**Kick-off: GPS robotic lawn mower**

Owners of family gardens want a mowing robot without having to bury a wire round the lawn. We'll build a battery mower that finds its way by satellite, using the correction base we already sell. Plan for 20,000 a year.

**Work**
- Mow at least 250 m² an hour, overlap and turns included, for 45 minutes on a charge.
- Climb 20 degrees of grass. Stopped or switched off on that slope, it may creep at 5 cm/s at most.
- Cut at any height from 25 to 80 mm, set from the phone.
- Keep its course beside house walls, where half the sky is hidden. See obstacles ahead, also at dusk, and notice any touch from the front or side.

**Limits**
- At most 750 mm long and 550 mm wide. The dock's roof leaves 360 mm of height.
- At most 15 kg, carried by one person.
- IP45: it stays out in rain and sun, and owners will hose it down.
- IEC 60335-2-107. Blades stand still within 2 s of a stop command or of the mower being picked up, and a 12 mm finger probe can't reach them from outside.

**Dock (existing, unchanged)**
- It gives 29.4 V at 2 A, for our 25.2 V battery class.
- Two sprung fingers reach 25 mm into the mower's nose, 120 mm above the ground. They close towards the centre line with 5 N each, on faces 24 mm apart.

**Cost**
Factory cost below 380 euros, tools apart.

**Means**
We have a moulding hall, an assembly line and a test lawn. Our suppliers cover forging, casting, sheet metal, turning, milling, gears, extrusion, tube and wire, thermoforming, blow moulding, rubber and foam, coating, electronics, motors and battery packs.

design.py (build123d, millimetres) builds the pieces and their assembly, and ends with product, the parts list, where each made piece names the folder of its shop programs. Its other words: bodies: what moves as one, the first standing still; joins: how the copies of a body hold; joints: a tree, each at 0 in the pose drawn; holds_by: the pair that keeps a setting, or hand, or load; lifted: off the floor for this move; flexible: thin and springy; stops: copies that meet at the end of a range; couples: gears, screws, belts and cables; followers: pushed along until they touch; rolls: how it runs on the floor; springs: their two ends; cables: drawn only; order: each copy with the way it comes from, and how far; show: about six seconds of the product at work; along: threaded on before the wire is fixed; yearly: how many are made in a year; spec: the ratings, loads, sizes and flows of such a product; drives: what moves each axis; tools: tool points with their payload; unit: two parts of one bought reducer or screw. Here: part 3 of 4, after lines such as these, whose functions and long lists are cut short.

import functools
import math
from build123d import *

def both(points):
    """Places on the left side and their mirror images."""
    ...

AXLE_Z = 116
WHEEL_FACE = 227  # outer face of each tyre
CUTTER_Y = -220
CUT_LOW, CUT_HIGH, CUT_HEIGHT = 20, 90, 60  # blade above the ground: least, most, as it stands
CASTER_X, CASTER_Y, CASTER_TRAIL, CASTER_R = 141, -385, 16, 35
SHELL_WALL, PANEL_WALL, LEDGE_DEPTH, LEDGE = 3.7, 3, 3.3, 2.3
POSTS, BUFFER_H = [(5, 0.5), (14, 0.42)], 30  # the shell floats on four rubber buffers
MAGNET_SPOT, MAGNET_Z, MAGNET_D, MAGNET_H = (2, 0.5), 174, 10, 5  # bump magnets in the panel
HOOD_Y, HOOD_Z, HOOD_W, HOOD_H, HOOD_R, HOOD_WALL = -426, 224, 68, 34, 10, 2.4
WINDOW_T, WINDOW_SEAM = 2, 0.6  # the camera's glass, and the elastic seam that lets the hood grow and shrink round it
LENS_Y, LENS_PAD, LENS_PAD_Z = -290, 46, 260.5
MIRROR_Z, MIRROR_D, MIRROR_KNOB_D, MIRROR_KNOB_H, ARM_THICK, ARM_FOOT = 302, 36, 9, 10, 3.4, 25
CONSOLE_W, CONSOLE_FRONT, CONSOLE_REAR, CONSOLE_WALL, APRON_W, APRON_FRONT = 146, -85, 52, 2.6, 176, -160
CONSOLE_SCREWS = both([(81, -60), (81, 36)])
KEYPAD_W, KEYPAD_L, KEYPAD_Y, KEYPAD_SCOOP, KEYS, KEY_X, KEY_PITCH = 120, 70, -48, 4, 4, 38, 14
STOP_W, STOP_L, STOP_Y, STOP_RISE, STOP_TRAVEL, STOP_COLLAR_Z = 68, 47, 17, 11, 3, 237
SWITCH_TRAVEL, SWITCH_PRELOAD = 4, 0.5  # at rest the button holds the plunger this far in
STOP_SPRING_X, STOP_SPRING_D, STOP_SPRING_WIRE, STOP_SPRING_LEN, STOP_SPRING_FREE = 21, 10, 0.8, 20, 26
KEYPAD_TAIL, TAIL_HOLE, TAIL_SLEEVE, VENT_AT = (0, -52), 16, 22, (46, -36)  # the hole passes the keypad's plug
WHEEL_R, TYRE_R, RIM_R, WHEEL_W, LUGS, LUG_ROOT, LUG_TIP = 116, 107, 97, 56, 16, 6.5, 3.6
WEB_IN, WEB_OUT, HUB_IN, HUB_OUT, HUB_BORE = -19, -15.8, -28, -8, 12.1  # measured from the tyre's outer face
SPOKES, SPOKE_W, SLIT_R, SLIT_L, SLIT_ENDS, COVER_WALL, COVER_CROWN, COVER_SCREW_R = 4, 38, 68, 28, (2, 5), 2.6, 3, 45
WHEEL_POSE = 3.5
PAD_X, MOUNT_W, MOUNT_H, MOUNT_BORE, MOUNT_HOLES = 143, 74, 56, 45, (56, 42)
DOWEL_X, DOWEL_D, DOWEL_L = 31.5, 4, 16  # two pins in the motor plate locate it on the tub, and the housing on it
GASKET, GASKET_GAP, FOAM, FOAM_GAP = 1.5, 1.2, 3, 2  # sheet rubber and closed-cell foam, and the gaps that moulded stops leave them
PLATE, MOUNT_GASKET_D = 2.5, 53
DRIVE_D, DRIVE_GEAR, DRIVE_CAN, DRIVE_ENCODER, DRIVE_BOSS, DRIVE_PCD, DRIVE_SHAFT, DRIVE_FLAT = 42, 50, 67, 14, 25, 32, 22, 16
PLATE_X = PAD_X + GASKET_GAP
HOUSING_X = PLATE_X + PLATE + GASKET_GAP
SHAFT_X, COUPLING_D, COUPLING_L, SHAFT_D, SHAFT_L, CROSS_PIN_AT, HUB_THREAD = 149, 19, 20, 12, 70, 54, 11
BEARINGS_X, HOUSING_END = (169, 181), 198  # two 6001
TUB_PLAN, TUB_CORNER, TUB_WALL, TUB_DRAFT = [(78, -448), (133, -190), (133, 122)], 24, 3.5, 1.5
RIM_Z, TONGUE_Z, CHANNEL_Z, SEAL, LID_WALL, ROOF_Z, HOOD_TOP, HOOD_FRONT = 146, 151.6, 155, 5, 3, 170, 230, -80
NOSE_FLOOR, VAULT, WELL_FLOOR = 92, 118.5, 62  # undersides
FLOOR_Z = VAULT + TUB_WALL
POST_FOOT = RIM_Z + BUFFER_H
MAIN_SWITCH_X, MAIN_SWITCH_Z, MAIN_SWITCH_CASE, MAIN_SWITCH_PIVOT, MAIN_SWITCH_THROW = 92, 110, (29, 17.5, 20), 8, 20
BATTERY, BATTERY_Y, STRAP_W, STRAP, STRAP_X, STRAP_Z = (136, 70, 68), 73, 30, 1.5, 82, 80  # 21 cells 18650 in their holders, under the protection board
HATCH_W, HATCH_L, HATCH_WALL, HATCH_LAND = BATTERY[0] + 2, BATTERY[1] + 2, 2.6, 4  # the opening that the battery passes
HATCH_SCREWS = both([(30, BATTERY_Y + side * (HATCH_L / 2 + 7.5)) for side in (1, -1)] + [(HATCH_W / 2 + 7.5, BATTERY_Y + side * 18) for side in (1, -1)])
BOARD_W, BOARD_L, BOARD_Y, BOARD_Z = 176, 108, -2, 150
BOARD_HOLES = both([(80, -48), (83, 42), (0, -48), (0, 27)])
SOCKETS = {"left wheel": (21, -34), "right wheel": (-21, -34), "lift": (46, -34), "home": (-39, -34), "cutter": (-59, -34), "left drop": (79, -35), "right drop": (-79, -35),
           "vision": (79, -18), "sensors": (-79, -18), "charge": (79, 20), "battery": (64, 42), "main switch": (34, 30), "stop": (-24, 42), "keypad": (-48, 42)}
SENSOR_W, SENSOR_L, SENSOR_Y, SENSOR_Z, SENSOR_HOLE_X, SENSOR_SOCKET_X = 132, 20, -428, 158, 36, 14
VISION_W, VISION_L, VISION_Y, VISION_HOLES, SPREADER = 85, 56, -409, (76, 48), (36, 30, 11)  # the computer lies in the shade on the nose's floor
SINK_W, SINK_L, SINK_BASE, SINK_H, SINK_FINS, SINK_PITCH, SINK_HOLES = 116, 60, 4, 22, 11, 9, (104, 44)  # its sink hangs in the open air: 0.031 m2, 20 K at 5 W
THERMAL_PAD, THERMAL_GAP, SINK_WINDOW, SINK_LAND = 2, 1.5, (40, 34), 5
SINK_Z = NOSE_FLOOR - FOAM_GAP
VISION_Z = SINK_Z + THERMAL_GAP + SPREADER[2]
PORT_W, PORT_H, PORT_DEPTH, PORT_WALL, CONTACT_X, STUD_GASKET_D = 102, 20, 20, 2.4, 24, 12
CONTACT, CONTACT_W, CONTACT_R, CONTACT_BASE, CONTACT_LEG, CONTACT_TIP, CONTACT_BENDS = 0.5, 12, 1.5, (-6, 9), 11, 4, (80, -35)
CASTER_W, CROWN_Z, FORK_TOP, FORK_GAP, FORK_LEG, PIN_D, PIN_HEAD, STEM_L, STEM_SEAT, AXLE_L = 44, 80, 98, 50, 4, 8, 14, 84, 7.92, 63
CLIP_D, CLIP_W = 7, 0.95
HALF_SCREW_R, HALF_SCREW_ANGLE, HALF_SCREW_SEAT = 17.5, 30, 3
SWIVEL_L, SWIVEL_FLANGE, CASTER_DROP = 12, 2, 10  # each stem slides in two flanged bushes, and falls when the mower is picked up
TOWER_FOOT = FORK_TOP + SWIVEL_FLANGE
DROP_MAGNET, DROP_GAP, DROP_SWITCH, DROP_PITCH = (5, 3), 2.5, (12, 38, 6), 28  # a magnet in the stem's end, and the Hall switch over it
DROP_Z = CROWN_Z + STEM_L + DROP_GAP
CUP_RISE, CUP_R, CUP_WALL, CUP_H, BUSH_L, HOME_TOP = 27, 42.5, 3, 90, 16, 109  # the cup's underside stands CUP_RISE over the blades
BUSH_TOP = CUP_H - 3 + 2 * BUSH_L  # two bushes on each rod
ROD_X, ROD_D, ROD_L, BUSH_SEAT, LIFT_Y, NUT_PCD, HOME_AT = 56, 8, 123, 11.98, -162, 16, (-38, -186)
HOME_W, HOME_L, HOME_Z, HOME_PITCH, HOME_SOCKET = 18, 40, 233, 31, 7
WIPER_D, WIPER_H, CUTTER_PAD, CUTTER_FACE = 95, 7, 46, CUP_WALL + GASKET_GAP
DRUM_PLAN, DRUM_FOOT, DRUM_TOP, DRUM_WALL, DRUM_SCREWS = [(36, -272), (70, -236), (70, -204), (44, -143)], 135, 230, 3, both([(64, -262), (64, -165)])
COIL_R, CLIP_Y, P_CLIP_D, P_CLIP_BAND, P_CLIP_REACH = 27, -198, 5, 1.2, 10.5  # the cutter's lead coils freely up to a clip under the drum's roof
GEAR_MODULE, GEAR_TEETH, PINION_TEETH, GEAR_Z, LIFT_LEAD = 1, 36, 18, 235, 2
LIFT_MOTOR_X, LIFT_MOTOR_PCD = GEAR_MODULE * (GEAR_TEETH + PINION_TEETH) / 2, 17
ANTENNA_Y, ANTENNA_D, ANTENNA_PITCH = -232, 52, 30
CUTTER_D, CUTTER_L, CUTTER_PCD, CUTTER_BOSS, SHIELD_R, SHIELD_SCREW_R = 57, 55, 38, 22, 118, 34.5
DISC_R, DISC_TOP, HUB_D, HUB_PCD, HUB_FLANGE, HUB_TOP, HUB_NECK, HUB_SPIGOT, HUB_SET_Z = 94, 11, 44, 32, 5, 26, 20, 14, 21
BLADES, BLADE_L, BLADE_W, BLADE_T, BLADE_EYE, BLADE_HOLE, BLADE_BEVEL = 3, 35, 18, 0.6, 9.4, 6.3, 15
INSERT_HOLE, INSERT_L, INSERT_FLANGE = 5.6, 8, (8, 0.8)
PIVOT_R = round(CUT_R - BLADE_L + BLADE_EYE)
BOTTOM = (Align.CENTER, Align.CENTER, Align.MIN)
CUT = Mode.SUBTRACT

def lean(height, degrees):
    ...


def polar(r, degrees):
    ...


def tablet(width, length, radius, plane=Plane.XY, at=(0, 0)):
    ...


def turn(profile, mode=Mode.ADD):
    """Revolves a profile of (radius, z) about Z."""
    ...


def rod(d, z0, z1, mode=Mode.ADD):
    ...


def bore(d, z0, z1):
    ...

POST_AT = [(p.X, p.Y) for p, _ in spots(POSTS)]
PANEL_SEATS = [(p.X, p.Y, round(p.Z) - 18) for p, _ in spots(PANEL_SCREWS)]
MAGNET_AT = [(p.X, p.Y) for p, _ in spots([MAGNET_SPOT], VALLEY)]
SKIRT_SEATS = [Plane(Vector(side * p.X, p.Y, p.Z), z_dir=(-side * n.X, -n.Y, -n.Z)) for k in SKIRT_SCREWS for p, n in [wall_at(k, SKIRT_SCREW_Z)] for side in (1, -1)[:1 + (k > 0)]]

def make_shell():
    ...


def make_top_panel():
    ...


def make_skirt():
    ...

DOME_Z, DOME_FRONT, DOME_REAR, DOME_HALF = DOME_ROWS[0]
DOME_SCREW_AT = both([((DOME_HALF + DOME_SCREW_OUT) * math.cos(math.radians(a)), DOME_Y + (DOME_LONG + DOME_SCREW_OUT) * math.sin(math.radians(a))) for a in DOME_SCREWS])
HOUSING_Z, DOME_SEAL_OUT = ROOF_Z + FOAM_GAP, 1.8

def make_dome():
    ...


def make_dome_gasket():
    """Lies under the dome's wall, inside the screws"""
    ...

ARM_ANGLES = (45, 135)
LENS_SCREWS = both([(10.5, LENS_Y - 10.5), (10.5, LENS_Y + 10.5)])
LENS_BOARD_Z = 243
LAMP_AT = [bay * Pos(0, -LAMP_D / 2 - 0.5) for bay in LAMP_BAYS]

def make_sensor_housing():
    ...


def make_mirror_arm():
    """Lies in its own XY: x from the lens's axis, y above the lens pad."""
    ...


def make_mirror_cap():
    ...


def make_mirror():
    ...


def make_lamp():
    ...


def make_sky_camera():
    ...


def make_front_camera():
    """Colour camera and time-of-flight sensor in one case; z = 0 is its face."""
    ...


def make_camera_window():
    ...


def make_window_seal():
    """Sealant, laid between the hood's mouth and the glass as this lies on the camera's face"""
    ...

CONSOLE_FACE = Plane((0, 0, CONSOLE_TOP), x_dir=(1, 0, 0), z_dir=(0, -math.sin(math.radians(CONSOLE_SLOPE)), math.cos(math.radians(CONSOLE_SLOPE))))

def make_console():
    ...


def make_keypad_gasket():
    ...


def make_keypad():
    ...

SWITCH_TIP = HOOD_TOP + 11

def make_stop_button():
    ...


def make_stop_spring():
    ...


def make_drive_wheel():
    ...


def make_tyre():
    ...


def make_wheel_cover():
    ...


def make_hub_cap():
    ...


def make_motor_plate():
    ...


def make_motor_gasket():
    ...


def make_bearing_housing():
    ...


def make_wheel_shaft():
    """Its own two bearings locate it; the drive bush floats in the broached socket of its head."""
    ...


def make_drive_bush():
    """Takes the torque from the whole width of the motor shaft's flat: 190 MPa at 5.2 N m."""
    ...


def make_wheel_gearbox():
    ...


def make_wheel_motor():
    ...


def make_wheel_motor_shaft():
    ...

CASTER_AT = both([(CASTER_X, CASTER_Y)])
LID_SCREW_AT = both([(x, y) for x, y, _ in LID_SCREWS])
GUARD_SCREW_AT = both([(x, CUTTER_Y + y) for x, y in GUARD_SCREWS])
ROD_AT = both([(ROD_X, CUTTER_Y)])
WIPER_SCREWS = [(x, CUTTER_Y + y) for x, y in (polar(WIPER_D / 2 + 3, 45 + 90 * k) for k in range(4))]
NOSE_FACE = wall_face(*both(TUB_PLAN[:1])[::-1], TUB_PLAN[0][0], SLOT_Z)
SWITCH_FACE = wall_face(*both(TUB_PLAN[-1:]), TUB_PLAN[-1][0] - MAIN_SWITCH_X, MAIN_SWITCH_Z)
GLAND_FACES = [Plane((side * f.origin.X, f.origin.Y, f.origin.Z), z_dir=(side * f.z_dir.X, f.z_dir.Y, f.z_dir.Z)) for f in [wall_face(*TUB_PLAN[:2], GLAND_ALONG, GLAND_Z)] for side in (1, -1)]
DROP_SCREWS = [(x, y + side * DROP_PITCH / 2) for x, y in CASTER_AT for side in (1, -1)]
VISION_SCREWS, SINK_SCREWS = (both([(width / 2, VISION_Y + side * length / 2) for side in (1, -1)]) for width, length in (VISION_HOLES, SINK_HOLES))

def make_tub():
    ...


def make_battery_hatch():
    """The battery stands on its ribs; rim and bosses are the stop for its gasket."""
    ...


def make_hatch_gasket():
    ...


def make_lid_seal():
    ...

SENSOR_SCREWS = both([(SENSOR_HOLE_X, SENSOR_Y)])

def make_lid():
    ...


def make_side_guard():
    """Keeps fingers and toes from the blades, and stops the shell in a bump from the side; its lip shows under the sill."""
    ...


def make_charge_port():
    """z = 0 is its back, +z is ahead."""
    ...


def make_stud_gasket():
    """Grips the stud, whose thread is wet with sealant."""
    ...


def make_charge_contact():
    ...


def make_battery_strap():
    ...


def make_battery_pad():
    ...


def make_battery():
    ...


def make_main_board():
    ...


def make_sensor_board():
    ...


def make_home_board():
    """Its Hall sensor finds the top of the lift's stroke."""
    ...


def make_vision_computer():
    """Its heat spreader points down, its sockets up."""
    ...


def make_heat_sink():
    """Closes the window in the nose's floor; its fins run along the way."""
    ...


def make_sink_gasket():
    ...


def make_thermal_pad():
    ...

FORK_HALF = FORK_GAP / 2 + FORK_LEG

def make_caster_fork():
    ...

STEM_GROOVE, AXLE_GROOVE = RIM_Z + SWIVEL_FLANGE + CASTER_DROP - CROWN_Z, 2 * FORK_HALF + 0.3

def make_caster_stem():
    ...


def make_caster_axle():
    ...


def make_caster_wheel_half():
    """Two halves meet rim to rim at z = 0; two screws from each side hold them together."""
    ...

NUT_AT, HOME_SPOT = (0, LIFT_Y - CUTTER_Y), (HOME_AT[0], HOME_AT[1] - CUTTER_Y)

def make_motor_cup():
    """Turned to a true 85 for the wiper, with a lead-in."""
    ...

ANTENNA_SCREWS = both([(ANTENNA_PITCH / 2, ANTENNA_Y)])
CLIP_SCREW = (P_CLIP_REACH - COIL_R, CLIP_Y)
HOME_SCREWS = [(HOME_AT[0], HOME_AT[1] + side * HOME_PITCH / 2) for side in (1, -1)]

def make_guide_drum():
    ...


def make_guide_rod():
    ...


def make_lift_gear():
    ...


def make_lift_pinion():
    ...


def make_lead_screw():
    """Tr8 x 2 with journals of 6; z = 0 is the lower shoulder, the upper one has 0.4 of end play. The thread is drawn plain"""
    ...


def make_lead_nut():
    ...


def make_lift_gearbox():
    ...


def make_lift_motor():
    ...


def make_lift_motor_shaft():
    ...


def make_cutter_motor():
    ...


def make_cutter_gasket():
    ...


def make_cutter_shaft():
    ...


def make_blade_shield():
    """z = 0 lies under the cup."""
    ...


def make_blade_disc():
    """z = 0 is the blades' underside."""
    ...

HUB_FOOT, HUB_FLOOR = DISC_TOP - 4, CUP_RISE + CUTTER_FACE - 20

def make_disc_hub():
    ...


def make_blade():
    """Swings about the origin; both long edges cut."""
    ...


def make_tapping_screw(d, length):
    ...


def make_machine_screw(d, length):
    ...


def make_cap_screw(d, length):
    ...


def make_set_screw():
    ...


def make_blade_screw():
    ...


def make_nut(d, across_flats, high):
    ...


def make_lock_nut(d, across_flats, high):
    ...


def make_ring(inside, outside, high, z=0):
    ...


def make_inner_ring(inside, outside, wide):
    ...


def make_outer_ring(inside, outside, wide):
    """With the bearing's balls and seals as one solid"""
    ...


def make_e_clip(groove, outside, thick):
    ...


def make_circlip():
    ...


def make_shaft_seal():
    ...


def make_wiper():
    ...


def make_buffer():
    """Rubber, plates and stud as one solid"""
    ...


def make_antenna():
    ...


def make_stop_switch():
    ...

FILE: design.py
def make_main_switch():
    """z = 0 is the top of its case, which lies on the panel's back; the lever swings along x."""
    with BuildPart() as switch:
        with Locations(Location((0, 0, 0), (180, 0, 0))):
            Box(*MAIN_SWITCH_CASE, align=BOTTOM)
        with Locations((-5, 0, -MAIN_SWITCH_CASE[2]), (5, 0, -MAIN_SWITCH_CASE[2])):
            Box(0.8, 6.3, 16)
        rod(12, 0, 12)
        bore(8.7, 12, 3)
    return switch.part


def make_main_switch_lever():
    with BuildPart() as lever:
        Sphere(4.3)
        Cone(2, 2.5, 17, align=BOTTOM)
        with Locations((0, 0, 17)):
            Sphere(2.5)
    return lever.part


def make_drop_switch():
    with BuildPart() as switch:
        extrude(tablet(*DROP_SWITCH[:2], 4), DROP_SWITCH[2])
        with GridLocations(0, DROP_PITCH, 1, 2):
            bore(3.2, 0, DROP_SWITCH[2])
    return switch.part


def make_swivel_bush():
    """z = 0 is the underside of its flange."""
    with BuildPart() as bush:
        turn([(4.02, 0.4 + SWIVEL_FLANGE - SWIVEL_L), (4.4, SWIVEL_FLANGE - SWIVEL_L), (5.6, SWIVEL_FLANGE - SWIVEL_L), (6, 0.4 + SWIVEL_FLANGE - SWIVEL_L), (6, 0), (8, 0), (8, SWIVEL_FLANGE),
              (4.4, SWIVEL_FLANGE), (4.02, SWIVEL_FLANGE - 0.4)])
    return bush.part


def make_blade_insert():
    """Drawn at the root of its knurl, which melts 0.35 deep into the hole's wall"""
    with BuildPart() as insert:
        rod(INSERT_HOLE + 0.06, 0, INSERT_L)
        rod(INSERT_FLANGE[0], 0, INSERT_FLANGE[1])
        bore(4, 0, INSERT_L)
    return insert.part


def make_p_clip():
    """Lies on z = 0 with its lead along y; the two legs are drawn shut"""
    r = P_CLIP_D / 2 + P_CLIP_BAND
    with BuildPart() as clip:
        with BuildSketch(Plane.XZ):
            Rectangle(P_CLIP_REACH + 5, 2 * P_CLIP_BAND, align=(Align.MIN, Align.MIN))
            with Locations((0, r)):
                Circle(r)
                Circle(P_CLIP_D / 2, mode=CUT)
        extrude(amount=5, both=True)
        with Locations((P_CLIP_REACH, 0)):
            bore(4.4, 0, 2 * P_CLIP_BAND)
    return clip.part


def make_vent():
    with BuildPart() as vent:
        turn([(3, -9), (6, -9), (6, 0), (8.5, 0), (8.5, 5), (0, 5), (0, 2), (3, 2)])
    return vent.part

def make_gland():
    """Its sealing ring lies on z = 0; body, seal and dome nut are one solid, shut on a lead of 4"""
    with BuildPart() as gland:
        turn([(3.9, -7), (5.3, -7), (6, -6.3), (6, 0), (7.5, 0), (7.5, 1), (6.2, 1), (6.2, 6), (7.2, 6), (7.2, 15), (4.7, 21), (2.05, 21), (2.05, 5), (3.9, 5)])
        for z, high in ((1, 4), (6, 7.4)):
            with Locations((0, 0, z)):
                add(make_nut(12, 15, high))
    return gland.part


def make_ring_terminal():
    with BuildPart() as terminal:
        add(make_ring(4.3, 8, 0.8))
        with Locations((7, 0, 0)):
            Box(8, 3.6, 0.8, align=BOTTOM)
        with Locations((11, 0, 0)):
            Box(7, 4, 3.6, align=BOTTOM)
    return terminal.part


# ================================================================ Where everything stands
FLIP = Rot(180, 0, 0)
SIDES = [Location(Plane((0, 0, AXLE_Z), x_dir=(0, side, 0), z_dir=(side, 0, 0))) for side in (1, -1)]  # z runs outward along the axle
SPUN = [side * Rot(0, 0, WHEEL_POSE) for side in SIDES]
WHEELS = [spun * Pos(0, 0, WHEEL_FACE) for spun in SPUN]
CASTERS = [Pos(x, y) for x, y in CASTER_AT]
CASTER_AXLES = [caster * Pos(0, -CASTER_TRAIL, CASTER_R) * Rot(0, 90, 0) for caster in CASTERS]
CASTER_HALVES = (Pos(), FLIP)
DISC = Pos(0, CUTTER_Y, CUT_HEIGHT)
CUP = DISC * Pos(0, 0, CUP_RISE)
CUTTER = CUP * Pos(0, 0, CUTTER_FACE) * FLIP
PIVOTS = [DISC * Rot(0, 0, 360 * k / BLADES) * Pos(PIVOT_R, 0) for k in range(BLADES)]
LIFT_MOTOR = Pos(LIFT_MOTOR_X, LIFT_Y, DRUM_TOP - DRUM_WALL) * Rot(0, 0, 180 / PINION_TEETH)
NOSE = Location(NOSE_FACE)
STUDS = [NOSE * Pos(side * CONTACT_X, 0) * Rot(0, 0, 90 + 90 * side) for side in (1, -1)]
HOOD = Pos(0, HOOD_Y, HOOD_Z) * Rot(90, 0, 0)
KEYPAD = Location(CONSOLE_FACE) * Pos(0, KEYPAD_Y)
MAIN_SWITCH = Location(SWITCH_FACE) * Pos(0, 0, -TUB_WALL) * Rot(0, 0, 90)
MAIN_LEVER = MAIN_SWITCH * Pos(0, 0, MAIN_SWITCH_PIVOT)
GLANDS = [Location(face) for face in GLAND_FACES]
BATTERY_Z = WELL_FLOOR + TUB_WALL


def at(places, z):
    return [Pos(x, y, z) for x, y in places]


def circle(r, count, start=0):
    return [Pos(*polar(r, start + 360 * k / count)) for k in range(count)]


def grid(width, length):
    return [Pos(x * width / 2, y * length / 2) for x in (1, -1) for y in (1, -1)]


if __name__ == "__main__":
    screw_2, screw_3, screw_3_long, screw_4, screw_4_short = (make_tapping_screw(*size) for size in ((2.2, 6.5), (2.9, 9.5), (3.5, 13), (4.2, 16), (4.2, 13)))
    wiper_screw, hatch_screw, screw_4_long = (make_tapping_screw(*size) for size in ((2.9, 6.5), (2.9, 13), (4.2, 19)))
    m25, m3, m3_long, m4, m4_long, m4_stud = (make_machine_screw(*size) for size in ((2.5, 6), (3, 6), (3, 8), (4, 8), (4, 10), (4, 16)))
    m4_cap, m6_short, m6, set_screw, blade_screw = make_cap_screw(4, 8), make_cap_screw(6, 10), make_cap_screw(6, 12), make_set_screw(), make_blade_screw()
    nut_4, nut_6, nut_12 = make_lock_nut(4, 7, 3.2), make_lock_nut(6, 10, 5.2), make_nut(12, 15, 2.5)
    washer_3, wave_4, washer_6, hub_washer = make_ring(3.2, 9, 0.8), make_ring(4.3, 9, 0.5), make_ring(6.4, 12, 1.6), make_ring(6.4, 17, 3)
    inner_6001, inner_608, inner_686 = (make_inner_ring(*size) for size in ((12, 28, 8), (8, 22, 7), (6, 13, 5)))
    outer_6001, outer_608, outer_686 = (make_outer_ring(*size) for size in ((12, 28, 8), (8, 22, 7), (6, 13, 5)))
    magnet, insert, bush, spacer, cross_pin = make_ring(0, MAGNET_D, MAGNET_H), make_blade_insert(), make_ring(8.04, 12, BUSH_L), make_ring(8.1, 12, 2.8), make_ring(0, 4, 24)
    wheel, tyre, cover, cap, shaft, housing = make_drive_wheel(), make_tyre(), make_wheel_cover(), make_hub_cap(), make_wheel_shaft(), make_bearing_housing()
    plate, gasket, gearhead, motor, motor_shaft = make_motor_plate(), make_motor_gasket(), make_wheel_gearbox(), make_wheel_motor(), make_wheel_motor_shaft()
    fork, stem, axle, wheel_half, e_clip, circlip, shaft_seal = make_caster_fork(), make_caster_stem(), make_caster_axle(), make_caster_wheel_half(), make_e_clip(CLIP_D, 14, 0.9), make_circlip(), make_shaft_seal()
    blade, guide_rod, guard, contact, terminal, stud_gasket = make_blade(), make_guide_rod(), make_side_guard(), make_charge_contact(), make_ring_terminal(), make_stud_gasket()
    buffer, dome_gasket, arm, spring, lamp = make_buffer(), make_dome_gasket(), make_mirror_arm(), make_stop_spring(), make_lamp()
    drive_bush, dowel, swivel_bush, drop_magnet = make_drive_bush(), make_ring(0, DOWEL_D, DOWEL_L), make_swivel_bush(), make_ring(0, *DROP_MAGNET)
    drop_switch, gland, gland_nut = make_drop_switch(), make_gland(), make_nut(12, 15, 2.8)
    assembly = Compound(children=[
        Location() * make_tub(),  # Tub-1
        Pos(0, 0, CHANNEL_Z - SEAL) * make_lid_seal(),  # Lid seal-1
        Location() * make_lid(),  # Lid-1
        *[p * screw_4 for p in at(LID_SCREW_AT, CHANNEL_Z + LID_WALL)],  # Lid screw
        *[Pos(0, CUTTER_Y) * Rot(0, 0, a) * guard for a in (0, 180)],  # Side guard
        *[p * FLIP * screw_3_long for p in at(GUARD_SCREW_AT, VAULT - 3)],  # Guard screw
        *[s * Pos(0, 0, PLATE_X) * gearhead for s in SIDES],  # Wheel gearbox
        *[s * Pos(0, 0, PLATE_X) * motor for s in SIDES],  # Wheel motor
        *[s * Pos(0, 0, PLATE_X) * motor_shaft for s in SPUN],  # Wheel motor shaft
        *[s * Pos(0, 0, PLATE_X) * plate for s in SIDES],  # Motor plate
        *[s * Pos(x, 0, PLATE_X + (PLATE - DOWEL_L) / 2) * dowel for s in SIDES for x in (DOWEL_X, -DOWEL_X)],  # Mount dowel
        *[s * p * Pos(0, 0, PLATE_X + PLATE) * m4_cap for s in SIDES for p in circle(DRIVE_PCD / 2, 4, 45)],  # Gearbox screw
        *[s * Pos(0, 0, x - (GASKET + GASKET_GAP) / 2) * gasket for s in SIDES for x in (PLATE_X, HOUSING_X)],  # Motor gasket
        *[s * Pos(0, 0, HOUSING_X) * housing for s in SIDES],  # Bearing housing
        *[s * p * Pos(0, 0, HOUSING_X + 3) * screw_4_long for s in SIDES for p in grid(*MOUNT_HOLES)],  # Housing screw
        *[s * Pos(0, 0, x) * outer_6001 for s in SIDES for x in BEARINGS_X],  # Wheel bearing outer ring
        *[s * Pos(0, 0, x) * inner_6001 for s in SIDES for x in BEARINGS_X],  # Wheel bearing inner ring
        *[s * Pos(0, 0, SHAFT_X) * shaft for s in SPUN],  # Wheel shaft
        *[s * Pos(0, 0, PLATE_X + DRIVE_SHAFT - DRIVE_FLAT) * drive_bush for s in SPUN],  # Drive bush
        *[s * Pos(0, 0, BEARINGS_X[1] + 8.05) * circlip for s in SPUN],  # Circlip
        *[s * Pos(0, 0, HOUSING_END) * FLIP * shaft_seal for s in SIDES],  # Shaft seal
        *[s * Pos(-12, 0, SHAFT_X + CROSS_PIN_AT) * Rot(0, 90, 0) * cross_pin for s in SPUN],  # Cross pin
        *[w * wheel for w in WHEELS],  # Drive wheel
        *[w * Rot(0, 0, 180 / LUGS - WHEEL_POSE) * tyre for w in WHEELS],  # Tyre
        *[w * cover for w in WHEELS],  # Wheel cover
        *[w * p * Pos(0, 0, WEB_IN) * FLIP * screw_3_long for w in WHEELS for p in circle(COVER_SCREW_R, SPOKES)],  # Cover screw
        *[w * Pos(0, 0, HUB_OUT) * hub_washer for w in WHEELS],  # Hub washer
        *[w * Pos(0, 0, HUB_OUT + 3) * m6 for w in WHEELS],  # Hub screw
        *[w * cap for w in WHEELS],  # Hub cap
        *[c * fork for c in CASTERS],  # Caster fork
        *[c * Pos(0, 0, CROWN_Z) * stem for c in CASTERS],  # Caster stem
        *[c * Pos(0, 0, CROWN_Z + STEM_GROOVE + 0.02) * e_clip for c in CASTERS],  # Stem clip
        *[c * p * swivel_bush for c in CASTERS for p in (Pos(0, 0, TOWER_FOOT) * FLIP, Pos(0, 0, RIM_Z))],  # Swivel bush
        *[c * Pos(0, 0, CROWN_Z + STEM_L - DROP_MAGNET[1]) * drop_magnet for c in CASTERS],  # Drop magnet
        *[c * Pos(0, 0, DROP_Z) * drop_switch for c in CASTERS],  # Drop switch
        *[p * hatch_screw for p in at(DROP_SCREWS, DROP_Z + DROP_SWITCH[2])],  # Drop switch screw
        *[g * gland for g in GLANDS],  # Cable gland
        *[g * Pos(0, 0, -TUB_WALL) * FLIP * gland_nut for g in GLANDS],  # Gland nut
        *[a * h * wheel_half for a in CASTER_AXLES for h in CASTER_HALVES],  # Caster wheel half
        *[a * h * p * Pos(0, 0, HALF_SCREW_SEAT) * hatch_screw for a in CASTER_AXLES for h in CASTER_HALVES for p in circle(HALF_SCREW_R, 2, HALF_SCREW_ANGLE)],  # Caster screw
        *[a * h * Pos(0, 0, CASTER_W / 2 - 7) * outer_608 for a in CASTER_AXLES for h in CASTER_HALVES],  # Caster bearing outer ring
        *[a * h * Pos(0, 0, CASTER_W / 2 - 7) * inner_608 for a in CASTER_AXLES for h in CASTER_HALVES],  # Caster bearing inner ring
        *[a * h * Pos(0, 0, CASTER_W / 2) * spacer for a in CASTER_AXLES for h in CASTER_HALVES],  # Caster spacer
        *[a * Pos(0, 0, -FORK_HALF - 0.1) * axle for a in CASTER_AXLES],  # Caster axle
        *[a * Pos(0, 0, AXLE_GROOVE - FORK_HALF - 0.08) * e_clip for a in CASTER_AXLES],  # Axle clip
        Pos(0, CUTTER_Y, FLOOR_Z) * make_wiper(),  # Cup wiper-1
        *[p * washer_3 for p in at(WIPER_SCREWS, FLOOR_Z + WIPER_H)],  # Wiper washer
        *[p * wiper_screw for p in at(WIPER_SCREWS, FLOOR_Z + WIPER_H + 0.8)],  # Wiper screw
        *[p * guide_rod for p in at(ROD_AT, FLOOR_Z)],  # Guide rod
        Location() * make_guide_drum(),  # Guide drum-1
        *[p * screw_3_long for p in at(DRUM_SCREWS, DRUM_FOOT + 3)],  # Drum screw
        Pos(-COIL_R, CLIP_Y, DRUM_TOP - DRUM_WALL) * FLIP * make_p_clip(),  # Lead clip-1
        Pos(*CLIP_SCREW, DRUM_TOP - DRUM_WALL - 2 * P_CLIP_BAND) * FLIP * screw_3_long,  # Clip screw-1
        *[Pos(0, LIFT_Y, z) * outer_686 for z in (FLOOR_Z + 2, DRUM_TOP - DRUM_WALL)],  # Lift bearing outer ring
        *[Pos(0, LIFT_Y, z) * inner_686 for z in (FLOOR_Z + 2, DRUM_TOP - DRUM_WALL)],  # Lift bearing inner ring
        Pos(0, LIFT_Y, FLOOR_Z + 7) * make_lead_screw(),  # Lead screw-1
        Pos(0, LIFT_Y, GEAR_Z) * make_lift_gear(),  # Lift gear-1
        Pos(0, LIFT_Y, GEAR_Z + 6.02) * make_e_clip(4, 9, 0.7),  # Gear clip-1
        LIFT_MOTOR * Pos(0, 0, 6) * make_lift_pinion(),  # Lift pinion-1
        LIFT_MOTOR * make_lift_motor_shaft(),  # Lift motor shaft-1
        Pos(LIFT_MOTOR.position) * make_lift_gearbox(),  # Lift gearbox-1
        Pos(LIFT_MOTOR.position) * make_lift_motor(),  # Lift motor-1
        *[Pos(LIFT_MOTOR_X, LIFT_Y, DRUM_TOP) * p * m25 for p in circle(LIFT_MOTOR_PCD / 2, 4, 45)],  # Lift motor screw
        Pos(*HOME_AT, HOME_Z) * make_home_board(),  # Home board-1
        *[p * screw_2 for p in at(HOME_SCREWS, HOME_Z + 1.6)],  # Home screw
        Pos(0, ANTENNA_Y, DRUM_TOP) * make_antenna(),  # Satellite antenna-1
        *[p * FLIP * m3_long for p in at(ANTENNA_SCREWS, DRUM_TOP - DRUM_WALL)],  # Antenna screw
        CUP * make_motor_cup(),  # Motor cup-1
        *[CUP * Pos(x, 0, BUSH_TOP - k * BUSH_L) * bush for x, _ in ROD_AT for k in (2, 1)],  # Guide bush
        CUP * Pos(*NUT_AT, CUP_H) * make_lead_nut(),  # Lead nut-1
        *[CUP * Pos(*NUT_AT, CUP_H - 3) * p * FLIP * m3 for p in circle(NUT_PCD / 2, 2)],  # Nut screw
        CUP * Pos(*HOME_SPOT, HOME_TOP - 3) * make_ring(0, 6, 3),  # Home magnet-1
        CUP * Pos(0, 0, CUTTER_FACE - (GASKET + GASKET_GAP) / 2) * make_cutter_gasket(),  # Cutter gasket-1
        CUTTER * make_cutter_motor(),  # Cutter motor-1
        CUTTER * make_cutter_shaft(),  # Cutter motor shaft-1
        *[CUP * p * FLIP * m4_long for p in circle(CUTTER_PCD / 2, 4, 45)],  # Cutter screw
        CUP * make_blade_shield(),  # Blade shield-1
        *[CUP * p * Pos(0, 0, -2.6) * FLIP * screw_3_long for p in circle(SHIELD_SCREW_R, 4)],  # Shield screw
        DISC * make_disc_hub(),  # Disc hub-1
        DISC * Pos(8, 0, HUB_SET_Z) * Rot(0, 90, 0) * set_screw,  # Set screw-1
        DISC * Pos(0, 0, HUB_FOOT) * FLIP * m4_long,  # Shaft screw-1
        DISC * make_blade_disc(),  # Blade disc-1
        *[DISC * p * Pos(0, 0, DISC_TOP - 3) * FLIP * m4 for p in circle(HUB_PCD / 2, BLADES, 60)],  # Disc screw
        *[p * Pos(0, 0, 1) * insert for p in PIVOTS],  # Blade insert
        *[p * Pos(0, 0, 1) * FLIP * blade_screw for p in PIVOTS],  # Blade screw
        *[p * Pos(0, 0, 0.05) * blade for p in PIVOTS],  # Blade
        Pos(0, BATTERY_Y, BATTERY_Z) * make_battery(),  # Battery-1
        Location() * make_battery_hatch(),  # Battery hatch-1
        Pos(0, 0, WELL_FLOOR - FOAM_GAP) * make_hatch_gasket(),  # Hatch gasket-1
        *[p * FLIP * hatch_screw for p in at(HATCH_SCREWS, WELL_FLOOR - FOAM_GAP - HATCH_WALL)],  # Hatch screw
        Pos(0, BATTERY_Y, BATTERY_Z + BATTERY[2] - 0.5) * make_battery_pad(),  # Battery pad-1
        Pos(0, BATTERY_Y, STRAP_Z) * make_battery_strap(),  # Battery strap-1
        *[p * screw_4_short for p in at(both([(STRAP_X, BATTERY_Y)]), STRAP_Z + STRAP)],  # Strap screw
        Pos(0, BOARD_Y, BOARD_Z) * make_main_board(),  # Main board-1
        Pos(0, SENSOR_Y, SENSOR_Z) * FLIP * make_sensor_board(),  # Sensor board-1
        Pos(0, VISION_Y, VISION_Z) * make_vision_computer(),  # Vision computer-1
        Pos(0, VISION_Y, SINK_Z + (THERMAL_GAP - THERMAL_PAD) / 2) * make_thermal_pad(),  # Thermal pad-1
        Pos(0, VISION_Y, SINK_Z) * Rot(-90, 0, 0) * make_heat_sink(),  # Heat sink-1
        Pos(0, VISION_Y, SINK_Z) * make_sink_gasket(),  # Sink gasket-1
        *[p * FLIP * screw_3_long for p in at(SINK_SCREWS, SINK_Z - SINK_BASE)],  # Sink screw
        MAIN_SWITCH * make_main_switch(),  # Main switch-1
        MAIN_LEVER * Rot(0, MAIN_SWITCH_THROW / 2, 0) * make_main_switch_lever(),  # Main switch lever-1
        *[p * screw_3 for p in at(BOARD_HOLES, BOARD_Z + 1.6) + at(VISION_SCREWS, VISION_Z + 1.6) + [p * FLIP for p in at(SENSOR_SCREWS, SENSOR_Z - 1.6)]],  # Board screw
        *[s * Pos(0, 0, (GASKET_GAP - GASKET) / 2) * stud_gasket for s in STUDS],  # Stud gasket
        NOSE * Pos(0, 0, GASKET_GAP) * make_charge_port(),  # Charge port-1
        *[s * Pos(0, 0, GASKET_GAP + PORT_WALL) * contact for s in STUDS],  # Charge contact
        *[s * Pos(0, 0, GASKET_GAP + PORT_WALL + CONTACT) * m4_stud for s in STUDS],  # Contact stud
        *[s * Pos(0, 0, -TUB_WALL) * Rot(0, 0, a) * FLIP * terminal for s, a in zip(STUDS, (-90, 90))],  # Ring terminal
        *[s * Pos(0, 0, -TUB_WALL - 0.8) * FLIP * wave_4 for s in STUDS],  # Contact washer
        *[s * Pos(0, 0, -TUB_WALL - 1.3) * FLIP * nut_4 for s in STUDS],  # Contact nut
        *[Pos(0, 0, z - (FOAM + FOAM_GAP) / 2) * dome_gasket for z in (HOUSING_Z, DOME_Z)],  # Dome gasket
        Location() * make_sensor_housing(),  # Sensor housing-1
        Pos(0, LENS_Y, LENS_BOARD_Z) * make_sky_camera(),  # Panoramic camera-1
        *[p * FLIP * screw_2 for p in at(LENS_SCREWS, LENS_BOARD_Z - 1.6)],  # Camera screw
        *[p * lamp for p in LAMP_AT],  # Headlamp
        *[Pos(0, LENS_Y, LENS_PAD_Z) * Rot(0, 0, a) * Rot(90, 0, 0) * arm for a in ARM_ANGLES],  # Mirror arm
        Pos(0, LENS_Y, MIRROR_Z) * make_mirror_cap(),  # Mirror cap-1
        Pos(0, LENS_Y, MIRROR_Z) * make_mirror(),  # Mirror-1
        Location() * make_dome(),  # Dome-1
        *[p * screw_4_long for p in at(DOME_SCREW_AT, DOME_Z + 3)],  # Dome screw
        HOOD * Pos(0, 0, -WINDOW_T) * make_front_camera(),  # Front camera-1
        HOOD * make_camera_window(),  # Camera window-1
        HOOD * make_window_seal(),  # Window seal-1
        Pos(0, STOP_Y, HOOD_TOP) * make_stop_switch(),  # Stop switch-1
        Pos(0, STOP_Y, SWITCH_TIP - 12) * make_ring(0, 8, 12),  # Stop switch plunger-1
        Pos(*VENT_AT, HOOD_TOP) * make_vent(),  # Vent plug-1
        *[p * nut_12 for p in [*at([(0, STOP_Y), VENT_AT], HOOD_TOP - LID_WALL - 2.5), Location(SWITCH_FACE)]],  # Panel nut
        Pos(*KEYPAD_TAIL, HOOD_TOP + FOAM_GAP - FOAM) * make_keypad_gasket(),  # Keypad gasket-1
        *[p * spring for p in at(both([(STOP_SPRING_X, STOP_Y)]), HOOD_TOP)],  # Stop spring
        Location() * make_stop_button(),  # Stop button-1
        Location() * make_console(),  # Console-1
        *[p * screw_3_long for p in at(CONSOLE_SCREWS, HOOD_TOP + CONSOLE_WALL)],  # Console screw
        KEYPAD * make_keypad(),  # Keypad-1
        Location() * make_shell(),  # Shell-1
        Location() * make_top_panel(),  # Top panel-1
        *[Pos(x, y, z - 2.5) * FLIP * screw_3_long for x, y, z in PANEL_SEATS],  # Panel screw
        *[p * magnet for p in at(MAGNET_AT, MAGNET_Z)],  # Bump magnet
        Location() * make_skirt(),  # Skirt-1
        *[Location(seat) * Pos(0, 0, SHELL_WALL + 0.2) * screw_3 for seat in SKIRT_SEATS],  # Skirt screw
        *[p * buffer for p in at(POST_AT, RIM_Z)],  # Shell buffer
        *[p * washer_6 for p in at(POST_AT, POST_FOOT + 3) + at(POST_AT, RIM_Z - 4.6)],  # Buffer washer
        *[p * nut_6 for p in at(POST_AT, POST_FOOT + 4.6)],  # Buffer nut
        *[p * FLIP * m6_short for p in at(POST_AT, RIM_Z - 4.6)],  # Buffer screw
    ])


# ================================================================ The product
def made(name, material, finish, **more):
    return {name: {"folder": name.lower().replace(" ", "_"), "material": material, "finish": finish, **more}}


def unit(name, bought, material, finish, grams, threads=()):
    return {name: {"bought": bought, "material": material, "finish": finish, "grams": grams, **({"threads": list(threads)} if threads else {})}}


def standard(bought, *names):
    return {name: {"bought": bought} for name in names}


def stainless(bought, *names):
    """Standard parts that get wet."""
    return {name: {"bought": bought, "material": "stainless steel", "finish": "stainless steel"} for name in names}


def thread(d, pitch, places, start, end, male=False):
    return [{"male": male, "d": d, "pitch": pitch, "from": [x, y, start], "to": [x, y, end]} for x, y in places]


def cross_thread(outside, z):
    return [{"male": False, "d": 4, "pitch": 0.7, "from": [outside / 2, 0, z], "to": [4, 0, z]}]


def bolt_circle(pcd, count=4, start=45):
    return [polar(pcd / 2, start + 360 * k / count) for k in range(count)]


def some(name, *numbers):
    return [f"{name}-{n}" for n in numbers]


def upto(name, count, first=1):
    return some(name, *range(first, first + count))


def put(copies, way=None, travel=None, **more):
    return {"put": [copies] if isinstance(copies, str) else copies, **({"from": list(way), "travel": travel} if way else {}), **more}


def group(name, *steps):
    return {"group": name, "steps": list(steps)}


def cable(d, colour, *corners, before=()):
    """A lead laid straight from corner to corner, bent at a little over three diameters; before: the body, place and way of points that lead up to the first corner."""
    corners = [Vector(c) for c in corners]
    ways = [(b - a).normalized() for a, b in zip(corners, corners[1:])]
    points = [*before, ("frame", corners[0], ways[0])]
    for corner, into, out in zip(corners[1:], ways, ways[1:]):
        back = lean(3.3 * d, into.get_angle(out) / 2)
        points += [("frame", corner - into * back, into), ("frame", corner + out * back, out)]
    points.append(("frame", corners[-1], ways[-1]))
    return {"d": d, "finish": f"{colour} rubber", "through": [[body, *(list(round(Vector(v), 2)) for v in pair)] for body, *pair in points]}


def socket(name, *corners, pin=0):
    """The end of a lead: level from its last corner, and down into its socket on the main board; pin: a single core's place along y."""
    x, y = SOCKETS[name]
    return *corners, (x, y + pin, corners[-1][2]), (x, y + pin, BOARD_Z + 1.6)


def plug(name, *corners, pin=0):
    """The same for a lead that first rises over the board's edge."""
    return socket(name, *corners, (*corners[-1][:2], OVER_BOARD), pin=pin)


def to_vision(x, *corners):
    """The end of a lead: level from its last corner, and down into the vision computer's row of sockets."""
    y = VISION_Y + VISION_L / 2 - 5
    return *corners, (x, y, corners[-1][2]), (x, y, VISION_Z + 6.6)


def cutter_coil():
    """The cutter's service loop: a free coil from the motor's top to the clip, 31 to 101 high over the lift's stroke."""
    top, quarters = CUT_HEIGHT + CUP_RISE + CUTTER_FACE + CUTTER_L, 6
    rise = (CLIPPED_Z - top - 24) / quarters
    turns = [("cup" if k < 2 else "frame", Vector(*polar(COIL_R, -90 * k)) + Vector(0, CUTTER_Y, top + 24 + k * rise), Vector(*polar(COIL_R * math.pi / 2, -90 * k - 90), rise).normalized()) for k in range(quarters)]
    return [("cup", (-8, CUTTER_Y + 22, top), UP), ("cup", (8.5, CUTTER_Y + 22, top + 16.5), LEFT), *turns]


UP, DOWN, LEFT, RIGHT, AHEAD = (0, 0, 1), (0, 0, -1), (1, 0, 0), (-1, 0, 0), (0, -1, 0)
BLACK, CENTRE = "#1d1d20 plastic", [(0, 0)]
WHEEL_DRIVE = "planetary gear motor 42 mm, 24 V, 60 rpm, 5 N m, 100:1, brushed, with encoder"
LIFT_DRIVE = "planetary gear motor 22 mm, 24 V, 400 rpm, 0.07 N m, with encoder"
CUTTER_DRIVE = "brushless motor 57 mm, 24 V 100 W, 3600 rpm, 0.26 N m, sealed, with driver, speed output and a 3.3 V brake input that brakes when low or open"
LEAD_SET = "lead screw Tr8 x 2 with flanged brass nut"
STOP_SWITCH = "sealed plunger switch 12 mm with panel seal, IP67, travel 4, two break contacts 30 V 1 A that open at 1.5"
MAIN_TOGGLE = "sealed toggle switch M12 with panel seal, IP67, on-off, 20 A 30 V DC"
HANDS = (("left", 1, LEFT), ("right", 2, RIGHT))


def rings(name, *numbers):
    return some(f"{name} outer ring", *numbers) + some(f"{name} inner ring", *numbers)


def drive_steps(hand, n, out):
    inward, spun = [-v for v in out], SPUN[n - 1]
    flat = tuple((spun * Pos(1, 0, 0)).position - spun.position)
    return [group(f"{hand} plate", put(f"Motor plate-{n}"), put(upto("Mount dowel", 2, 2 * n - 1), out, 20)),
            group(f"{hand} motor", put(some("Wheel gearbox", n) + some("Wheel motor", n) + some("Wheel motor shaft", n)), put(f"@{hand} plate", out, 40),
                  put(upto("Gearbox screw", 4, 4 * n - 3), out, 30), put(f"Drive bush-{n}", out, 30)),
            put(f"Motor gasket-{2 * n - 1}", out, 40), put(f"@{hand} motor", out, 160), put(f"Motor gasket-{2 * n}", out, 90),
            group(f"{hand} housing", put(f"Bearing housing-{n}"), put(rings("Wheel bearing", 2 * n - 1), inward, 40), put(rings("Wheel bearing", 2 * n), out, 30), put(f"Wheel shaft-{n}", inward, 80),
                  put(f"Circlip-{n}", out, 40), put(f"Shaft seal-{n}", out, 40), put(f"Cross pin-{n}", flat, 30)),
            put(f"@{hand} housing", out, 90), put(upto("Housing screw", 4, 4 * n - 3), out, 70)]

def wheel_steps(hand, n, out):
    return [group(f"{hand} wheel", put(f"Drive wheel-{n}"), put(f"Tyre-{n}", in_place="poured"), put(f"Wheel cover-{n}", out, 30), put(upto("Cover screw", 4, 4 * n - 3), [-v for v in out], 50)),
            put(f"@{hand} wheel", out, 70), put(f"Hub washer-{n}", out, 30), put(f"Hub screw-{n}", out, 30), put(f"Hub cap-{n}", out, 20)]


def caster_steps(hand, n):
    a, b, outward = 2 * n - 1, 2 * n, GLAND_FACES[n - 1].z_dir
    # The gland comes on the drop switch's lead, whose plug passes the wall's hole and the nut.
    return [group(f"{hand} roller", put(f"Caster wheel half-{a}"), put(f"Caster wheel half-{b}", RIGHT, 20), put(upto("Caster screw", 2, 2 * a - 1), LEFT, 40), put(upto("Caster screw", 2, 2 * b - 1), RIGHT, 40),
                  put(rings("Caster bearing", a), LEFT, 20), put(rings("Caster bearing", b), RIGHT, 20)),
            group(f"{hand} caster", put(f"Caster fork-{n}"), put(f"Caster stem-{n}", DOWN, 140), put(f"Drop magnet-{n}", UP, 10), put(f"@{hand} roller", DOWN, 60), put(some("Caster spacer", a, b), DOWN, 50),
                  put(f"Caster axle-{n}", RIGHT, 65), put(f"Axle clip-{n}", UP, 20)),
            put(f"Swivel bush-{a}", DOWN, 60), put(f"Swivel bush-{b}", UP, 40), put(f"@{hand} caster", DOWN, 85), put(f"Stem clip-{n}", RIGHT, 12),
            put(f"Drop switch-{n}", UP, 20), put(upto("Drop switch screw", 2, a), UP, 20), put(f"Cable gland-{n}", outward, 20), put(f"Gland nut-{n}", -outward, 20)]


OVER_BOARD, UNDER_DRUM, BEFORE_BOARD, UNDER_LID = BOARD_Z + 32, (FLOOR_Z + DRUM_FOOT) / 2, -69, 154
CLIPPED_Z = DRUM_TOP - DRUM_WALL - P_CLIP_D / 2 - P_CLIP_BAND
LEAD_ENDS = [(stud * Pos(0, side * 14.5, -TUB_WALL - 1.8)).position for stud, side in zip(STUDS, (-1, 1))]
SWITCH_END = (MAIN_SWITCH * Pos(0, 0, -MAIN_SWITCH_CASE[2] - 8)).position

product = {
    "name": "Robotic lawn mower",
    "yearly": 20000,
    # Foam seals are closed-cell EPDM. Machine screws and set screws have a locking patch on the thread.
    "pieces": {
        **made("Shell", "PP", "#464d52 plastic"), **made("Top panel", "ASA", "#a2a3a2 plastic"), **made("Skirt", "ASA", "#6a7783 plastic"),
        **made("Dome", "PC", "grey clear"), **made("Dome gasket", "foam", "black foam"), **made("Sensor housing", "PC-ABS", "#2b282d plastic"),
        **made("Mirror arm", "PC-ABS", BLACK), **made("Mirror cap", "PC-ABS", BLACK), **made("Console", "ASA", "#29292d plastic"), **made("Stop button", "ASA", "#dc3a2e plastic"),
        **made("Stop spring", "stainless steel 304", "stainless steel"),
        **made("Drive wheel", "PA6-GF30", BLACK), **made("Tyre", "TPU", "black rubber"), **made("Wheel cover", "ASA", "#26262a plastic"), **made("Hub cap", "PP", "#26262a plastic"),
        **made("Motor plate", "galvanised steel DX51D", "zinc steel"), **made("Motor gasket", "rubber EPDM", "black rubber"), **made("Bearing housing", "PA6-GF30", BLACK),
        **made("Wheel shaft", "stainless steel 303", "stainless steel", threads=thread(6, 1, CENTRE, SHAFT_L, SHAFT_L - HUB_THREAD)), **made("Drive bush", "sintered steel", "steel"),
        **made("Tub", "PP-GF30", BLACK), **made("Lid", "PP-GF30", BLACK), **made("Lid seal", "foam", "grey foam"), **made("Side guard", "PP-GF30", "#33383c plastic"),
        **made("Charge port", "PC-ABS V0", BLACK), **made("Stud gasket", "rubber EPDM", "black rubber"), **made("Charge contact", "phosphor bronze", "nickel"),
        **made("Battery strap", "galvanised steel DX51D", "zinc steel"), **made("Battery pad", "foam", "black foam"), **made("Battery hatch", "PP-GF30", BLACK), **made("Hatch gasket", "foam", "black foam"),
        **made("Main board", "FR4", "green"), **made("Sensor board", "FR4", "green"), **made("Home board", "FR4", "green"), **made("Heat sink", "aluminium 6063-T6", "black anodised aluminium"),
        **made("Sink gasket", "foam", "black foam"), **made("Keypad gasket", "foam", "black foam"),
        **made("Caster fork", "PA6-GF30", BLACK), **made("Caster wheel half", "PA6", BLACK), **made("Caster stem", "stainless steel 304", "stainless steel"), **made("Caster axle", "stainless steel 304", "stainless steel"),
        **made("Motor cup", "aluminium A380", "aluminium"), **made("Cutter gasket", "rubber EPDM", "black rubber"), **made("Guide drum", "PP-GF30", "#3a3c40 plastic"), **made("Guide rod", "hardened shaft steel", "steel"),
        **made("Lift gear", "acetal (POM)", "white plastic"), **made("Lift pinion", "PA6", "white plastic"),
        **made("Blade shield", "PP", BLACK), **made("Blade disc", "PA6-GF30", "#55585c plastic"),
        **made("Disc hub", "aluminium 6061-T6", "aluminium", threads=thread(4, 0.7, bolt_circle(HUB_PCD, BLADES, 60), DISC_TOP, DISC_TOP + HUB_FLANGE) + cross_thread(HUB_NECK, HUB_SET_Z)),
        **made("Blade", "stainless steel 420", "stainless steel"),
        **unit("Wheel gearbox", WHEEL_DRIVE, "steel", "steel", 370, thread(4, 0.7, bolt_circle(DRIVE_PCD), 0, -8)),
        **unit("Wheel motor", WHEEL_DRIVE, "steel", "zinc steel", 360), **unit("Wheel motor shaft", WHEEL_DRIVE, "steel", "steel", 12),
        **unit("Lift gearbox", LIFT_DRIVE, "steel", "steel", 27, thread(2.5, 0.45, bolt_circle(LIFT_MOTOR_PCD), 0, -4)),
        **unit("Lift motor", LIFT_DRIVE, "steel", "zinc steel", 52), **unit("Lift motor shaft", LIFT_DRIVE, "steel", "steel", 2),
        **unit("Cutter motor", CUTTER_DRIVE, "steel", "blackened steel", 620, thread(4, 0.7, bolt_circle(CUTTER_PCD), 0, -8)),
        **unit("Cutter motor shaft", CUTTER_DRIVE, "steel", "steel", 9, thread(4, 0.7, CENTRE, 20, 11)),
        **unit("Lead screw", LEAD_SET, "stainless steel", "stainless steel", 36), **unit("Lead nut", LEAD_SET, "brass", "brass", 12, thread(3, 0.5, bolt_circle(NUT_PCD, 4, 0), 0, 3.5)),
        **unit("Battery", "lithium-ion battery pack 7S3P 25.2 V 6 Ah, with protection board, thermistor and keyed socket", "lithium cells", "blue plastic", 1000),
        **unit("Vision computer", "Linux vision computer module 85 x 56 with heat spreader, 5 V 5 W, two camera inputs", "FR4", "green plastic", 80),
        **unit("Thermal pad", "thermal gap pad 36 x 30 x 2, 3 W/mK, self-adhesive", "silicone", "grey rubber", 6),
        **unit("Satellite antenna", "RTK satellite antenna with receiver and correction radio, 5 V 1 W", "ABS", "white plastic", 70, thread(3, 0.5, both([(ANTENNA_PITCH / 2, 0)]), 0, 6)),
        **unit("Panoramic camera", "board camera module 27 x 27 with M12 lens, 3.3 V", "FR4", "black plastic", 12),
        **unit("Front camera", "HD camera module with time-of-flight sensor, 3.3 V", "ABS", "black plastic", 35),
        **unit("Camera window", "toughened cover glass 62 x 28 x 2", "glass", "clear", 9), **unit("Mirror", "convex panoramic mirror 34 mm", "glass", "chrome", 12),
        **unit("Window seal", "polyurethane glazing sealant for polycarbonate, UV-stable, 25% movement", "polyurethane", "black rubber", 0.25),
        **unit("Keypad", "sealed membrane keypad 120 x 70, four keys and display, self-adhesive", "PET", "#77777b plastic", 16),
        **unit("Stop switch", STOP_SWITCH, "PA6", "black plastic", 8, thread(12, 1, CENTRE, 0, -12, True)), **unit("Stop switch plunger", STOP_SWITCH, "PA6", "black plastic", 1),
        **unit("Main switch", MAIN_TOGGLE, "brass", "black plastic", 21, thread(12, 1, CENTRE, 0, 12, True)), **unit("Main switch lever", MAIN_TOGGLE, "brass", "chrome", 5),
        **unit("Drop switch", "potted flange Hall switch 38 x 12 x 6, omnipolar, operates at 14 mT and releases at 10 mT, 3.3 V, open collector, IP67, with lead and PH plug", "PA6", "black plastic", 5),
        **unit("Lead clip", "nylon P-clip 5 mm", "PA6", "white plastic", 0.6),
        **unit("Vent plug", "breather plug M12 x 1 with ePTFE membrane and panel seal", "PA6", "black plastic", 2, thread(12, 1, CENTRE, 0, -9, True)),
        **unit("Panel nut", "hex lock nut M12x1, 15 across flats, 2.5 high", "brass", "nickel", 2, thread(12, 1, CENTRE, 0, 2.5)),
        **unit("Cable gland", "nylon cable gland M12 x 1.5 with sealing ring, IP68, for leads of 3.5 to 7", "PA6", "light grey plastic", 4, thread(12, 1.5, CENTRE, 0, -7, True)),
        **unit("Gland nut", "hex lock nut M12x1.5, 15 across flats, 2.8 high", "brass", "nickel", 2, thread(12, 1.5, CENTRE, 0, 2.8)),
        **unit("Wiper washer", "large washer ISO7093 M3, 9 x 0.8", "zinc steel", "zinc steel", 0.35),
        **unit("Shaft seal", "double-lip shaft seal 12 x 30 x 7, NBR", "rubber", "black rubber", 6), **unit("Cup wiper", "rod wiper seal 85 x 95 x 7, nbr on a steel ring", "rubber", "black rubber", 14),
        **unit("Shell buffer", "waisted rubber bobbin mount 20 x 30, stud M6 x 18 and tapped hole, chloroprene 45 Shore A", "rubber", "black rubber", 21,
               thread(6, 1, CENTRE, 0, 6) + thread(6, 1, CENTRE, BUFFER_H, BUFFER_H + 18, True)),
        **unit("Guide bush", "sintered bronze bush 8 x 12 x 16", "bronze", "bronze", 6.6), **unit("Caster spacer", "spacer sleeve 8.1 x 12 x 2.8", "stainless steel", "stainless steel", 1.4),
        **unit("Swivel bush", "flanged sintered bush 8 x 12 x 12, flange 16 x 2", "bronze", "bronze", 6.1), **unit("Headlamp", "white LED lamp with clear lens 18 x 10, 5 V 0.5 W, with leads", "PC", "white plastic", 2),
        **unit("Blade insert", "flanged heat-set insert M4 x 8, knurl 6.3 for a hole of 5.6, brass", "brass", "brass", 1.2, thread(4, 0.7, CENTRE, 0, INSERT_L)),
        **unit("Blade screw", "blade shoulder screw M4 x 8, shoulder 6 x 1, stainless", "stainless steel", "stainless steel", 2.3, thread(4, 0.7, CENTRE, 0, -8, True)),
        **unit("Hub washer", "thick washer DIN 7349 M6, stainless", "stainless steel", "stainless steel", 4.6), **unit("Ring terminal", "ring terminal M4", "copper", "tin", 1),
        "Circlip": {"bought": "external circlip DIN 471 12 x 1", "material": "spring steel", "finish": "blackened steel", "grams": 0.6, "flexible": True},
        **standard("BEARING 6001-2RS", "Wheel bearing outer ring", "Wheel bearing inner ring"), **standard("BEARING 686-2RS", "Lift bearing outer ring", "Lift bearing inner ring"),
        **standard("BEARING 608-2RS", "Caster bearing outer ring", "Caster bearing inner ring"),
        **stainless("TAPPING 4.2x16", "Lid screw"), **stainless("TAPPING 4.2x19", "Dome screw", "Housing screw"), **standard("TAPPING 4.2x13", "Strap screw"), **standard("TAPPING 2.2x6.5", "Camera screw", "Home screw"),
        **stainless("TAPPING 3.5x13", "Guard screw", "Cover screw", "Drum screw", "Shield screw", "Console screw", "Panel screw", "Sink screw", "Clip screw"), **stainless("TAPPING 2.9x9.5", "Board screw", "Skirt screw"),
        **stainless("TAPPING 2.9x13", "Hatch screw", "Caster screw", "Drop switch screw"), **standard("TAPPING 2.9x6.5", "Wiper screw"), **standard("ISO4762 M4x8", "Gearbox screw"),
        **stainless("ISO7045 M4x8", "Disc screw"), **stainless("ISO7045 M4x10", "Cutter screw", "Shaft screw"), **stainless("ISO7045 M4x16", "Contact stud"), **standard("ISO7045 M3x6", "Nut screw"),
        **standard("ISO7045 M3x8", "Antenna screw"), **standard("ISO7045 M2.5x6", "Lift motor screw"), **stainless("ISO4762 M6x12", "Hub screw"), **stainless("ISO4762 M6x10", "Buffer screw"),
        **stainless("ISO4026 M4x5", "Set screw"), **stainless("ISO10511 M4", "Contact nut"), **standard("DIN137 M4", "Contact washer"), **stainless("ISO7040 M6", "Buffer nut"), **stainless("ISO7089 M6", "Buffer washer"),
        **stainless("ISO2338 4x24", "Cross pin"), **stainless("DIN6799 7", "Stem clip", "Axle clip"), **standard("DIN6799 4", "Gear clip"), **stainless("ISO2338 4x16", "Mount dowel"),
        **standard("MAGNET 6x3", "Home magnet"), **standard("MAGNET 10x5", "Bump magnet"), **standard("MAGNET 5x3", "Drop magnet"),
    },
    "bodies": {
        "frame": ["Tub-1"],
        **{f"{hand} wheel": [f"{name}-{n}" for name in ("Wheel motor shaft", "Drive bush", "Wheel shaft", "Circlip", "Cross pin", "Drive wheel", "Tyre", "Wheel cover", "Hub washer", "Hub screw", "Hub cap")]
           + upto("Cover screw", 4, 4 * n - 3) + upto("Wheel bearing inner ring", 2, 2 * n - 1) for hand, n, _ in HANDS},
        **{f"{hand} fork": [f"{name}-{n}" for name in ("Caster fork", "Caster stem", "Drop magnet", "Stem clip", "Caster axle", "Axle clip")]
           + [c for name in ("Caster bearing inner ring", "Caster spacer") for c in upto(name, 2, 2 * n - 1)] for hand, n, _ in HANDS},
        **{f"{hand} roller": upto("Caster wheel half", 2, 2 * n - 1) + upto("Caster bearing outer ring", 2, 2 * n - 1) + upto("Caster screw", 4, 4 * n - 3) for hand, n, _ in HANDS},
        "cup": ["Motor cup-1", "Lead nut-1", "Home magnet-1", "Cutter gasket-1", "Cutter motor-1", "Blade shield-1", *upto("Guide bush", 4), *upto("Nut screw", 2), *upto("Cutter screw", 4), *upto("Shield screw", 4)],
        "disc": ["Cutter motor shaft-1", "Disc hub-1", "Set screw-1", "Shaft screw-1", "Blade disc-1", *upto("Disc screw", BLADES), *upto("Blade insert", BLADES), *upto("Blade screw", BLADES)],
        **{f"blade {n}": [f"Blade-{n}"] for n in range(1, BLADES + 1)},
        "lead screw": ["Lead screw-1", "Lift gear-1", "Gear clip-1", *upto("Lift bearing inner ring", 2)],
        "lift pinion": ["Lift motor shaft-1", "Lift pinion-1"],
        "stop button": ["Stop button-1"],
        "plunger": ["Stop switch plunger-1"],
        "main lever": ["Main switch lever-1"],
    },
    "joins": [
        *[join for _, n, _ in HANDS for join in (
            [f"Tyre-{n}", f"Drive wheel-{n}", "overmould"], [f"Hub cap-{n}", f"Wheel cover-{n}", "snap"], [f"Cross pin-{n}", f"Wheel shaft-{n}", "press"], [f"Shaft seal-{n}", f"Bearing housing-{n}", "press"],
            [f"Caster stem-{n}", f"Caster fork-{n}", "press"], [f"Drop magnet-{n}", f"Caster stem-{n}", "glue"],
            [f"Mirror arm-{n}", "Sensor housing-1", "glue"], [f"Mirror arm-{n}", "Mirror cap-1", "glue"], [f"Bump magnet-{n}", "Top panel-1", "glue"], [f"Headlamp-{n}", "Sensor housing-1", "glue"])],
        *[join for k in range(1, 5) for join in (
            [f"Wheel bearing outer ring-{k}", f"Bearing housing-{(k + 1) // 2}", "press"], [f"Swivel bush-{k}", "Tub-1", "press"], [f"Caster bearing outer ring-{k}", f"Caster wheel half-{k}", "press"],
            [f"Guide bush-{k}", "Motor cup-1", "press"], [f"Mount dowel-{k}", f"Motor plate-{(k + 1) // 2}", "press"])],
        *[[insert, "Blade disc-1", "press"] for insert in upto("Blade insert", BLADES)],  # knurled and set by heat
        ["Lift bearing outer ring-2", "Guide drum-1", "press"], ["Lift pinion-1", "Lift motor shaft-1", "press"],
        ["Guide rod-1", "Tub-1", "press"], ["Cup wiper-1", "Tub-1", "press"], ["Home magnet-1", "Motor cup-1", "glue"], ["Mirror-1", "Mirror cap-1", "glue"], ["Keypad-1", "Console-1", "glue"],
        ["Camera window-1", "Window seal-1", "glue"], ["Window seal-1", "Dome-1", "glue"],
        ["Thermal pad-1", "Heat sink-1", "glue"], ["Sink gasket-1", "Heat sink-1", "glue"], ["Keypad gasket-1", "Console-1", "glue"], ["Battery pad-1", "Battery strap-1", "glue"],
        ["Lift bearing inner ring-1", "Lead screw-1", "press"],  # the journal is k5; its few microns are not drawn
    ],
    "joints": [
        *[joint for hand, n, out in HANDS for joint in (
            {"name": f"{hand} wheel", "type": "hinge", "on": "frame", "moves": f"{hand} wheel", "at": [out[0] * BEARINGS_X[1], 0, AXLE_Z], "axis": LEFT},
            {"name": f"{hand} swivel", "type": "turn-slide", "on": "frame", "moves": f"{hand} fork", "at": [*CASTER_AT[n - 1], TOWER_FOOT], "axis": UP, "range": [-CASTER_DROP, 0], "lifted": True, "holds_by": "load"},
            {"name": f"{hand} roller", "type": "hinge", "on": f"{hand} fork", "moves": f"{hand} roller", "at": CASTER_AXLES[n - 1].position, "axis": LEFT})],
        {"name": "lift", "type": "slide", "on": "frame", "moves": "cup", "at": CUP.position, "axis": UP, "range": [CUT_LOW - CUT_HEIGHT, CUT_HIGH - CUT_HEIGHT]},
        {"name": "lead screw", "type": "hinge", "on": "frame", "moves": "lead screw", "at": [0, LIFT_Y, GEAR_Z], "axis": UP},
        {"name": "lift pinion", "type": "hinge", "on": "frame", "moves": "lift pinion", "at": LIFT_MOTOR.position, "axis": UP},
        {"name": "cutter", "type": "hinge", "on": "cup", "moves": "disc", "at": CUTTER.position, "axis": UP},
        *[{"name": f"blade {n}", "type": "hinge", "on": "disc", "moves": f"blade {n}", "at": pivot.position, "axis": UP} for n, pivot in enumerate(PIVOTS, 1)],
        {"name": "stop", "type": "slide", "on": "frame", "moves": "stop button", "at": [0, STOP_Y, STOP_COLLAR_Z], "axis": DOWN, "range": [0, STOP_TRAVEL]},
        {"name": "switch", "type": "slide", "on": "frame", "moves": "plunger", "at": [0, STOP_Y, HOOD_TOP], "axis": DOWN, "range": [-SWITCH_PRELOAD, SWITCH_TRAVEL - SWITCH_PRELOAD]},
        {"name": "main switch", "type": "hinge", "on": "frame", "moves": "main lever", "at": MAIN_LEVER.position, "axis": RIGHT, "range": [0, MAIN_SWITCH_THROW], "holds_by": ["Main switch lever-1", "Main switch-1"]},
    ],
